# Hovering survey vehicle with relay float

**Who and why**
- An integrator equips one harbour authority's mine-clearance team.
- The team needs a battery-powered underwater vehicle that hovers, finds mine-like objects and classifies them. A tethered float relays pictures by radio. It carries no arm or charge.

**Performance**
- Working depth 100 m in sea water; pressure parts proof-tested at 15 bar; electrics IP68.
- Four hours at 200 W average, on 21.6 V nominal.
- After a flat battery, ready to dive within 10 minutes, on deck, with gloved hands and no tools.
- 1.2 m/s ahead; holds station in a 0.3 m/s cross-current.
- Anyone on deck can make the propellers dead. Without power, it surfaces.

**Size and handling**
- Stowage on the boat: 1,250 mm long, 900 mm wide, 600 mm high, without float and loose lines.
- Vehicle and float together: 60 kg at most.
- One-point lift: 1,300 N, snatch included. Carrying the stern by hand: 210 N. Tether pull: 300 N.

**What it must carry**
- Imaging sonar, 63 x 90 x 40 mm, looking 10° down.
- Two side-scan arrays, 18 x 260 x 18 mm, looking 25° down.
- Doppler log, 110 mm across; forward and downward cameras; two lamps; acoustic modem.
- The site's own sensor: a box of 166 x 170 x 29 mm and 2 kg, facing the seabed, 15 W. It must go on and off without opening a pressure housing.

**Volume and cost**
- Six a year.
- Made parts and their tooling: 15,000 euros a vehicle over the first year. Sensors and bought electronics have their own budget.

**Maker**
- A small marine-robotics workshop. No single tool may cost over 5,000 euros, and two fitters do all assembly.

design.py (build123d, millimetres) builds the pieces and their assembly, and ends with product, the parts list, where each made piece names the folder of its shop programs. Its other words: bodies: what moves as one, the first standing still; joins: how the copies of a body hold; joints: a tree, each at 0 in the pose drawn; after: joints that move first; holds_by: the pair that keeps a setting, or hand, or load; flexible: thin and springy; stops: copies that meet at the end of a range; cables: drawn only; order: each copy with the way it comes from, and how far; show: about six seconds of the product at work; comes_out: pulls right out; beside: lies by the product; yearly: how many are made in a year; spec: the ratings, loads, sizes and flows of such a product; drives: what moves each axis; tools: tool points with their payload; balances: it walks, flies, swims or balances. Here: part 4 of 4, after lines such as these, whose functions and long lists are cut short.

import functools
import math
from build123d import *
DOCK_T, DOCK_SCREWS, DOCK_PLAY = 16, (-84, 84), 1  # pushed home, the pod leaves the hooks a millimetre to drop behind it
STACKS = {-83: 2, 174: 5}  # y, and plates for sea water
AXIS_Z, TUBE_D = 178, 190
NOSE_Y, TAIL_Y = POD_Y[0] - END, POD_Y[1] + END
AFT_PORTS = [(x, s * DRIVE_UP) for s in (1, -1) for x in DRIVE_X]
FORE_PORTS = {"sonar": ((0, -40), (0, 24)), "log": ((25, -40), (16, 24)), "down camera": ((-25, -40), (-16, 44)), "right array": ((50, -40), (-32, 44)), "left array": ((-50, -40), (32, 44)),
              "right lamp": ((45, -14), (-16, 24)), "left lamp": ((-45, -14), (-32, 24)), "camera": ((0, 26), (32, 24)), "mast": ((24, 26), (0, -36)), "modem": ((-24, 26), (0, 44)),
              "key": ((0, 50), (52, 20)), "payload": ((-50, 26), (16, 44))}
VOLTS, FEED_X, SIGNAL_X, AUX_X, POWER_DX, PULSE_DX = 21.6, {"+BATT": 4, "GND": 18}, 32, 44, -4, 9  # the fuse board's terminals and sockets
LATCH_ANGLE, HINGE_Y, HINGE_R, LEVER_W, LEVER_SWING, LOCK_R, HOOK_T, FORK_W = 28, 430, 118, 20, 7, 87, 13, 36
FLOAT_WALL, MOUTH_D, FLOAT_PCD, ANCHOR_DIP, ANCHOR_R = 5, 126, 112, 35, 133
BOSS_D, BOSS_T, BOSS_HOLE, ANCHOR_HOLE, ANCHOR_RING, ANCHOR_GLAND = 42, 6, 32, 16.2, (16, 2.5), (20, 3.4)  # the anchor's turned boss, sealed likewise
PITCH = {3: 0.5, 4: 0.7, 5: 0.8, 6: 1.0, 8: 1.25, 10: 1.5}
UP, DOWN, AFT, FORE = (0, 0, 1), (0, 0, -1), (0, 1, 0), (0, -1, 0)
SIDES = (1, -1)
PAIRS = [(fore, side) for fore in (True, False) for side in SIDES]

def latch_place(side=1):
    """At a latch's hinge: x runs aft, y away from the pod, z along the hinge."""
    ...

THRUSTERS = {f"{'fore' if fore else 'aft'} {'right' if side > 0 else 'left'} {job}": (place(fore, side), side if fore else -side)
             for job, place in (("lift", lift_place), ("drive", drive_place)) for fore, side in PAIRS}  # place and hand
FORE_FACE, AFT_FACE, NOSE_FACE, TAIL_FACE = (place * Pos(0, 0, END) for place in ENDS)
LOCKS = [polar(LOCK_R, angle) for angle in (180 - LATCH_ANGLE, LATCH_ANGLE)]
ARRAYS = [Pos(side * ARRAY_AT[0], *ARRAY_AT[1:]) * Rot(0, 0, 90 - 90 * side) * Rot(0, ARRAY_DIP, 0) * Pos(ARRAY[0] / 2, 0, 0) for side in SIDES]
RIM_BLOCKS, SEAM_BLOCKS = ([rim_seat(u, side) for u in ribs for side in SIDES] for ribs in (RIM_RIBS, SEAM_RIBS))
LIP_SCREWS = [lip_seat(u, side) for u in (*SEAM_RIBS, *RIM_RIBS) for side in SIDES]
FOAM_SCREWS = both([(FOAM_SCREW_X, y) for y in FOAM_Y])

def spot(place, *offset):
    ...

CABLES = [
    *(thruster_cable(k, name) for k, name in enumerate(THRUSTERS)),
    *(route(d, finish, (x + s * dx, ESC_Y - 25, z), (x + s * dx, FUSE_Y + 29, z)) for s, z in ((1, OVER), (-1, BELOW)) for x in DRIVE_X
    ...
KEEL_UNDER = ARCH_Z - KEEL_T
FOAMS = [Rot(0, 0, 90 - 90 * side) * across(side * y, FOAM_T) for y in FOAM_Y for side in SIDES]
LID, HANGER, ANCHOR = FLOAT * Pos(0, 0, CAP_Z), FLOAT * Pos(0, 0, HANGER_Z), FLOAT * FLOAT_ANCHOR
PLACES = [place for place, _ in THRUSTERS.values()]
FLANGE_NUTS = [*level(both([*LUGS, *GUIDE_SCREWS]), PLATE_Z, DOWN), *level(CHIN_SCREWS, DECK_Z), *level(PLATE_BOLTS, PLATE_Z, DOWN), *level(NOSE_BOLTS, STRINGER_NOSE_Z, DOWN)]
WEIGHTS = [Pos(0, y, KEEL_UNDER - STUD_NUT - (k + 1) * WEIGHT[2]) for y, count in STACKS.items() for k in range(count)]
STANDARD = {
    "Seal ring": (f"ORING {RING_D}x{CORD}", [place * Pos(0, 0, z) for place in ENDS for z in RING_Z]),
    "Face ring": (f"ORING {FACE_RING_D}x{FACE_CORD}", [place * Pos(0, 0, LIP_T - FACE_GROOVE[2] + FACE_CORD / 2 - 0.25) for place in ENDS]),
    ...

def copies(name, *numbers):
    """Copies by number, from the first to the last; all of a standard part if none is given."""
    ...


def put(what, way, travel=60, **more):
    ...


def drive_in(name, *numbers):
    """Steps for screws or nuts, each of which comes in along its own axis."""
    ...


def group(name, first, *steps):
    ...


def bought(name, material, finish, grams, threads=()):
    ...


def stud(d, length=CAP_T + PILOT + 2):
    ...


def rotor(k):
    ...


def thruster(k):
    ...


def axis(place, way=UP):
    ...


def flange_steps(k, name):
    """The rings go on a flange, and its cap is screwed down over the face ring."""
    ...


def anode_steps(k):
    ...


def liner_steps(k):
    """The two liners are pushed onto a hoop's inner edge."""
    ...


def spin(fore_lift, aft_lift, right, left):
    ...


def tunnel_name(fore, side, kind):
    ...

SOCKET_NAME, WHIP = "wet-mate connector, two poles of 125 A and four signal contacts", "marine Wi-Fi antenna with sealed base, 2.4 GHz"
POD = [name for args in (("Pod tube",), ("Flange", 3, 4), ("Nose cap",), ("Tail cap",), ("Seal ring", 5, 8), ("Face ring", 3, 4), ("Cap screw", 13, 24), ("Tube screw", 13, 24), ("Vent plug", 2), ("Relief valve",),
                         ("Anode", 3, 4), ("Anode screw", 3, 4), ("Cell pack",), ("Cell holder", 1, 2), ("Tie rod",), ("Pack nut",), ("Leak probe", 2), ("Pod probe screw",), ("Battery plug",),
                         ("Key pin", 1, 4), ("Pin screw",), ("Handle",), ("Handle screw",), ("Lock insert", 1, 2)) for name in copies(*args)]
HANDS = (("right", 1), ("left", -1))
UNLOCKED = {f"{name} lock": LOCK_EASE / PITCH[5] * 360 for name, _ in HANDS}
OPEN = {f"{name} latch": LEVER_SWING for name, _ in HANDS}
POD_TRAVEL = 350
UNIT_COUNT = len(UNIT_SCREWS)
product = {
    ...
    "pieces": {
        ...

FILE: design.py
        "Float radio": bought("Wi-Fi router with tether modem and leak input, 7.4 V 5 W", "ABS", "grey plastic", 110),
        "Float battery": bought("lithium-ion battery pack, 7.4 V 5 Ah, with protection board and thermistor", "ABS", "#3f8f5a plastic", 230),
        "Antenna base": bought(WHIP, "PA6", "#5d6066 plastic", 70, stud(16, 18)),
        "Antenna": bought(WHIP, "PC", "white plastic", 110),
        **{name: {"bought": size, **({} if "ORING" in size else {"material": "stainless steel 316", "finish": "stainless steel"})} for name, (size, _) in STANDARD.items()},
    },
    "bodies": {"frame": ["Frame plate-1"], **{name: rotor(k) for k, name in enumerate(THRUSTERS)}, "pod": POD,
               **{f"{name} lever": [f"{name.capitalize()} lever-1"] for name, _ in HANDS}, **{f"{name} lock screw": [f"Lock screw-{k + 1}"] for k, (name, _) in enumerate(HANDS)}},
    "joins": [
        *([tunnel_name(*pair, kind) + "-1", shell, "glue"] for pair in PAIRS for kind, shell in (("well", "Upper shell-1"), ("funnel", "Lower shell-1"))),
        ["Camera hood-1", "Upper shell-1", "glue"], ["Magnet key-1", "Key switch-1", "magnet"], ["Mast head-1", "Mast-1", "glue"],
        *([f"Hoop liner-{k + 1}", "Hoop-1" if k < 2 else "Lifting hoop-1", "clamp"] for k in range(4)), ["Dowel-1", "Saddle-3", "press"],
        *([copy, "Bridge-1", "press"] for copy in copies("Crown insert")), *([copy, ("Right guide-1", "Left guide-1")[k % 2], "press"] for k, copy in enumerate(copies("Guide insert"))),
        ["Soft shackle-1", "Lifting eye-1", "linked"], ["Tether grip-1", "Soft shackle-1", "linked"],
        ["Float collar-1", "Float body-1", "weld"], ["Anchor boss-1", "Float body-1", "weld"],  # spin welds, each on its spigot and shoulder
        *([copy, "Float collar-1", "press"] for copy in copies("Collar insert")), ["Ballast pad-1", "Hanger-1", "glue"], ["Float ballast-1", "Float body-1", "rests"],
    ],
    "joints": [
        *({"name": name, "type": "hinge", "on": "frame", "moves": name, "at": list(place.position), "axis": axis(place)} for name, (place, _) in THRUSTERS.items()),
        {"name": "battery", "type": "slide", "on": "frame", "moves": "pod", "at": [0, NOSE_Y, AXIS_Z], "axis": AFT, "range": [-DOCK_PLAY, POD_TRAVEL], "comes_out": True, "after": UNLOCKED | OPEN},
        *({"name": f"{name} lock", "type": "screw", "on": "pod", "moves": f"{name} lock screw", "at": spot(TAIL_FACE, *at), "axis": AFT, "pitch": PITCH[5], "range": [0, 21 / PITCH[5] * 360], "comes_out": True}
          for (name, _), at in zip(HANDS, LOCKS)),
        *({"name": f"{name} latch", "type": "hinge", "on": "frame", "moves": f"{name} lever", "at": list(latch_place(side).position), "axis": axis(latch_place(side)), "range": [0, LEVER_SWING],
           "after": {f"{name} lock": UNLOCKED[f"{name} lock"]}, "holds_by": [f"Spring washer-{k + 1}", f"{name.capitalize()} lever-1"]} for k, (name, side) in enumerate(HANDS)),
    ],
    "stops": [{"joint": "battery", "at": -DOCK_PLAY, "between": ["Nose cap-1", "Dock plate-1"]},
              *({"joint": f"{name} latch", "at": at, "between": [f"{name.capitalize()} lever-1", other]} for name, _ in HANDS for at, other in ((0, "Tail cap-1"), (LEVER_SWING, f"{name.capitalize()} guide-1")))],
    "drives": [{"joint": name, "by": [f"Thruster stator-{k + 1}", f"Thruster rotor-{k + 1}"], "rated": 0.35, "peak": 0.5, "speed": 21000} for k, name in enumerate(THRUSTERS)],
    "tools": [{"on": "Keel plate-1", "at": [0, max(STACKS), KEEL_UNDER], "payload_kg": 2}],
    "balances": True,
    "beside": ["Float body-1"],
    "cables": CABLES,
    "order": [
        {"put": ["Frame plate-1"]},
        *(step for k, side in enumerate(SIDES) for step in (
            group(f"stringer {k + 1}", [f"Stringer-{k + 1}"], put(copies("Array wedge", 2 * k + 1, 2 * k + 2), (side, 0, 0), 20), *drive_in("Wedge screw", 4 * k + 1, 4 * k + 4)), put(f"@stringer {k + 1}", DOWN))),
        put(copies("Saddle", 1, 3), DOWN), *drive_in("Saddle screw"), *drive_in("Stringer screw"), put(copies("Barrel nut", 1, 4), FORE, 30), put("Dowel", UP, 20),
        group("keel", "Keel plate", put(["Velocity log-1", "Down camera-1"], DOWN), *drive_in("Log screw"), *drive_in("Down camera screw"), *drive_in("Weight screw"), *drive_in("Stud nut")),
        put("@keel", DOWN, 80), *drive_in("Keel screw"),
        *(step for k in range(4) for step in (group(f"lift {k + 1}", thruster(k), put([f"Lift bracket-{k + 1}"], axis(PLACES[k], (1, 0, 0)), 20), *drive_in("Foot screw", 4 * k + 1, 4 * k + 4)), put(f"@lift {k + 1}", UP, 100))),
        *drive_in("Bracket washer"), *drive_in("Bracket screw"), *drive_in("Long bracket screw"), put(copies("Flange nut", 15, len(FLANGE_NUTS)), DOWN),
        *(step for k, pair in enumerate(PAIRS) for step in (
            group(f"tunnel {k + 1}", thruster(k + 4), put(tunnel_name(*pair, "inlet"), axis(PLACES[k + 4])), put(tunnel_name(*pair, "outlet"), axis(PLACES[k + 4], DOWN)), *drive_in("Tab screw", 4 * k + 1, 4 * k + 4)),
            put(f"@tunnel {k + 1}", UP, 150))),
        *drive_in("Lug screw"), put(copies("Flange nut", 1, 8), DOWN),
        put(copies("Rim block", 1, len(RIM_BLOCKS)), UP), *drive_in("Block screw"),
        put(["Right guide-1", "Left guide-1"], UP), *drive_in("Guide screw"), put(copies("Flange nut", 9, 12), DOWN), *drive_in("Guide insert"),
        put("Yoke", UP, 120), put("Cradle", DOWN), *drive_in("Cradle screw"),
        group("dock", "Dock plate", put("Dock socket", FORE), put(copies("Socket bush", 1, 2), FORE, 20), *drive_in("Socket screw")), put("@dock", UP, 150), *drive_in("Brace screw"), *drive_in("Dock screw"),
        put("Chin bracket", DOWN), *drive_in("Chin screw"), put(copies("Flange nut", 13, 14), UP),
        group("camera", "Camera post", put("Bow camera", FORE), *drive_in("Camera screw")), put("@camera", UP, 150), *drive_in("Post screw"),
        put("Sonar", DOWN, 80), *drive_in("Sonar screw"), put(copies("Lamp", 1, 2), DOWN), *drive_in("Lamp screw"),
        *(step for k in range(1, len(FOAMS) + 1) for step in (group(f"foam {k}", copies("Foam block", k), put(copies("Barrel nut", k + 4), FORE)), put(f"@foam {k}", UP, 200))),
        *drive_in("Frame washer", 9, 8 + len(FOAM_SCREWS)), *drive_in("Foam screw"),
        group("lower shell", "Lower shell", put([tunnel_name(*pair, "funnel") + "-1" for pair in PAIRS], UP, 100), put(copies("Seam block", 1, len(SEAM_BLOCKS)), UP), *drive_in("Lip screw", 1, len(SEAM_BLOCKS))),
        put("@lower shell", DOWN, 120), put(copies("Skid", 1, 2), DOWN), *drive_in("Skid screw"), *drive_in("Lip screw", len(SEAM_BLOCKS) + 1, len(LIP_SCREWS)),
        *(put([f"Side scan array-{k + 1}"], axis(place, (1, 0, 0)), 40) for k, place in enumerate(ARRAYS)), *drive_in("Array screw"),
        *(put([copy], DOWN) for copy in copies("Trim weight", 1, len(WEIGHTS))), *drive_in("Weight nut"),
        # from here the vehicle stands on its skids, and all that follows comes off again from above or astern
        group("fore end", ["Flange-1"], *flange_steps(0, "Fore cap"), put([*copies("Sensor connector", 1, len(FORE_PORTS)), "Depth sensor-1", "Key bracket-1"], FORE),
              *anode_steps(1), *drive_in("Key screw"), put("Key switch", UP, 20)),
        group("rack", ["Flange-2"], *flange_steps(1, "Aft cap"),
              put([*copies("Drive connector", 1, len(AFT_PORTS)), *copies("Sensor connector", len(FORE_PORTS) + 1, len(FORE_PORTS) + 2), "Power connector-1", "Return connector-1", "Vent plug-1"], AFT), *anode_steps(2),
              put("Tray", FORE), *drive_in("Tray screw"),
              put([*copies("Speed controller", 1, 4), "Contactor-1", "Fuse holder-1", "Tether modem-1", "Network switch-1", *copies("Spacer", 1, 4)], UP, 100),
              put([*copies("Speed controller", 5, 8), "Computer-1", "Gyro-1", *copies("Spacer", 5, 12)], DOWN, 100), *drive_in("Unit screw", 1, UNIT_COUNT),
              put("Fuse board", UP), put(["Fuse board-2", "Control board-1"], DOWN), *drive_in("Board screw"),
              group("disc", "Rack disc", put("Leak probe", AFT), *drive_in("Probe screw", 1)), put("@disc", FORE), *drive_in("Disc screw")),
        group("housing", "Main tube", put("@rack", AFT, 400), put("@fore end", FORE), *drive_in("Tube screw", 1, 12)),
        put("@housing", UP, 200), {"put": ["Power plug-1", "Return plug-1"], "path": [[0, 10, 0], [0, 0, 100]]},
        group("hoop", "Hoop", *liner_steps(1)),
        group("lifting hoop", "Lifting hoop", put("Lifting eye", UP), *drive_in("Eye washer"), *drive_in("Eye nut"), *anode_steps(5), *liner_steps(2)),
        group("bridge", "Bridge", *drive_in("Crown insert"), put(["Mast-1", "Acoustic modem-1"], UP), *drive_in("Mast screw"), *drive_in("Mast nut"), *drive_in("Modem screw"), put("Mast penetrator", DOWN),
              put("Mast antenna", UP, 160), put("Mast head", UP), put("@hoop", DOWN), put("@lifting hoop", DOWN), *drive_in("Frame washer", 5, 8), *drive_in("Bridge screw")),
        put("@bridge", UP, 200), *drive_in("Frame washer", 1, 4), *drive_in("Hoop screw"),
        group("cells", ["Flange-3"], *flange_steps(2, "Nose cap"), put(["Battery plug-1", *copies("Key pin", 1, 4)], FORE), *drive_in("Pin screw"), *anode_steps(3),
              *(step for k in (1, 2, 3) for step in (group(f"rod {k}", [f"Tie rod-{k}"], put([f"Pack nut-{k}"], FORE)), put(f"@rod {k}", AFT, 20))),
              put("Cell holder", AFT, 260), put("Cell pack", AFT, 260), put(["Cell holder-2"], AFT), *drive_in("Pack nut", 4, 6), put(["Leak probe-2"], AFT), *drive_in("Pod probe screw")),
        group("tail end", ["Flange-4"], *flange_steps(3, "Tail cap"), put(["Vent plug-2", "Relief valve-1", *copies("Lock insert", 1, 2), "Handle-1"], AFT), *anode_steps(4), *drive_in("Handle screw")),
        group("pod", "Pod tube", put("@cells", FORE, 300), put("@tail end", AFT), *drive_in("Tube screw", 13, 24)),
        put("@pod", AFT, 420),
        *(put(f"{name.capitalize()} lever", axis(latch_place(side), (0, 1, 0))) for name, side in HANDS),
        *(put([f"Spring washer-{k + 1}"], axis(latch_place(side), (0, 1, 0)), 30) for k, side in enumerate(SIDES)), *drive_in("Hinge screw"), *(put([f"Hinge nut-{k + 1}"], axis(latch_place(side), (0, 0, side)), 9.2) for k, side in enumerate(SIDES)),
        put(copies("Lock screw", 1, 2), AFT, 30),
        group("upper shell", "Upper shell", put([tunnel_name(*pair, "well") + "-1" for pair in PAIRS], DOWN, 200), put("Camera hood", FORE)), put("@upper shell", UP, 420),
        *drive_in("Crown screw"), *drive_in("Rim screw"), *drive_in("Seam screw"), put("Magnet key", UP, 20),
        put("Soft shackle", UP, in_place="opened"), put("Tether grip", UP, in_place="threaded"),
        group("float top", "Float cap", put("Lid ring", DOWN, in_place="opened"), put(["Antenna base-1", "Antenna-1"], UP), *drive_in("Antenna nut"),
              *(step for k, (name, side) in enumerate((("Float switch", 1), ("Charging socket", -1))) for step in (put(name, (0, -side, 0)), {"put": copies("Panel nut", k + 1), "path": [[0, 10 * side, 0], [0, 0, -70]]})),
              group("hanger", "Hanger", put("Grommet", UP, 10), put(["Leak probe-3"], DOWN), *drive_in("Probe screw", 2)), put("@hanger", DOWN), *drive_in("Hanger screw"), put("Ballast pad", DOWN),
              put(["Float radio-1", "Float battery-1"], (1, 0, 0), 80), *drive_in("Unit screw", UNIT_COUNT + 1, UNIT_COUNT + 4)),
        group("float", "Float body", put("Float collar", UP, 20), put("Anchor boss", axis(ANCHOR), 20), *drive_in("Collar insert"), put("Float ballast", UP, in_place="poured"),
              # the ring goes over the anchor's taped thread while it is free, and enters the boss on the plain shank
              group("anchor", "Tether anchor", put("Anchor ring", axis(ANCHOR, DOWN), 40)), put("@anchor", axis(ANCHOR), 40),
              *({"put": [copy], "path": [axis(ANCHOR, (0, 0, 3 * BOSS_T - ANCHOR_R)), [0, 0, 200]]} for copy in (*copies("Anchor washer"), *copies("Anchor nut"))),
              put("@float top", UP, 260), *drive_in("Float screw")), put("@float", UP),
        put("Tether connector", UP),
    ],
    "show": [
        spin(-2, -4, 0, 0), spin(-4, -4, 4, 4), spin(-4, -4, 7, 1),
        {"move": UNLOCKED, "seconds": 0.7}, {"move": OPEN, "seconds": 0.4}, {"move": {"battery": 240}, "seconds": 1.3},
    ],
    # 42 kg for the vehicle, and an estimate of 5.3 kg for the float
    "spec": {"grams": 47300, "volts": VOLTS, "watts": 200, "run_hours": 4, "ip": 68,
             # the eye's load is three times the dry weight, for the water in the hull and a wave's snatch
             "loads": [{"on": "Lifting eye-1", "newtons": 1300, "way": UP}, {"on": "Handle-1", "newtons": 210, "way": UP},
                       # the tether tows with 300 N; a dead vehicle that is hoisted by it hangs from the same eye
                       {"on": "Lifting eye-1", "newtons": 300, "way": AFT}, {"on": "Tether anchor-1", "newtons": 300, "way": axis(ANCHOR)}]},
}
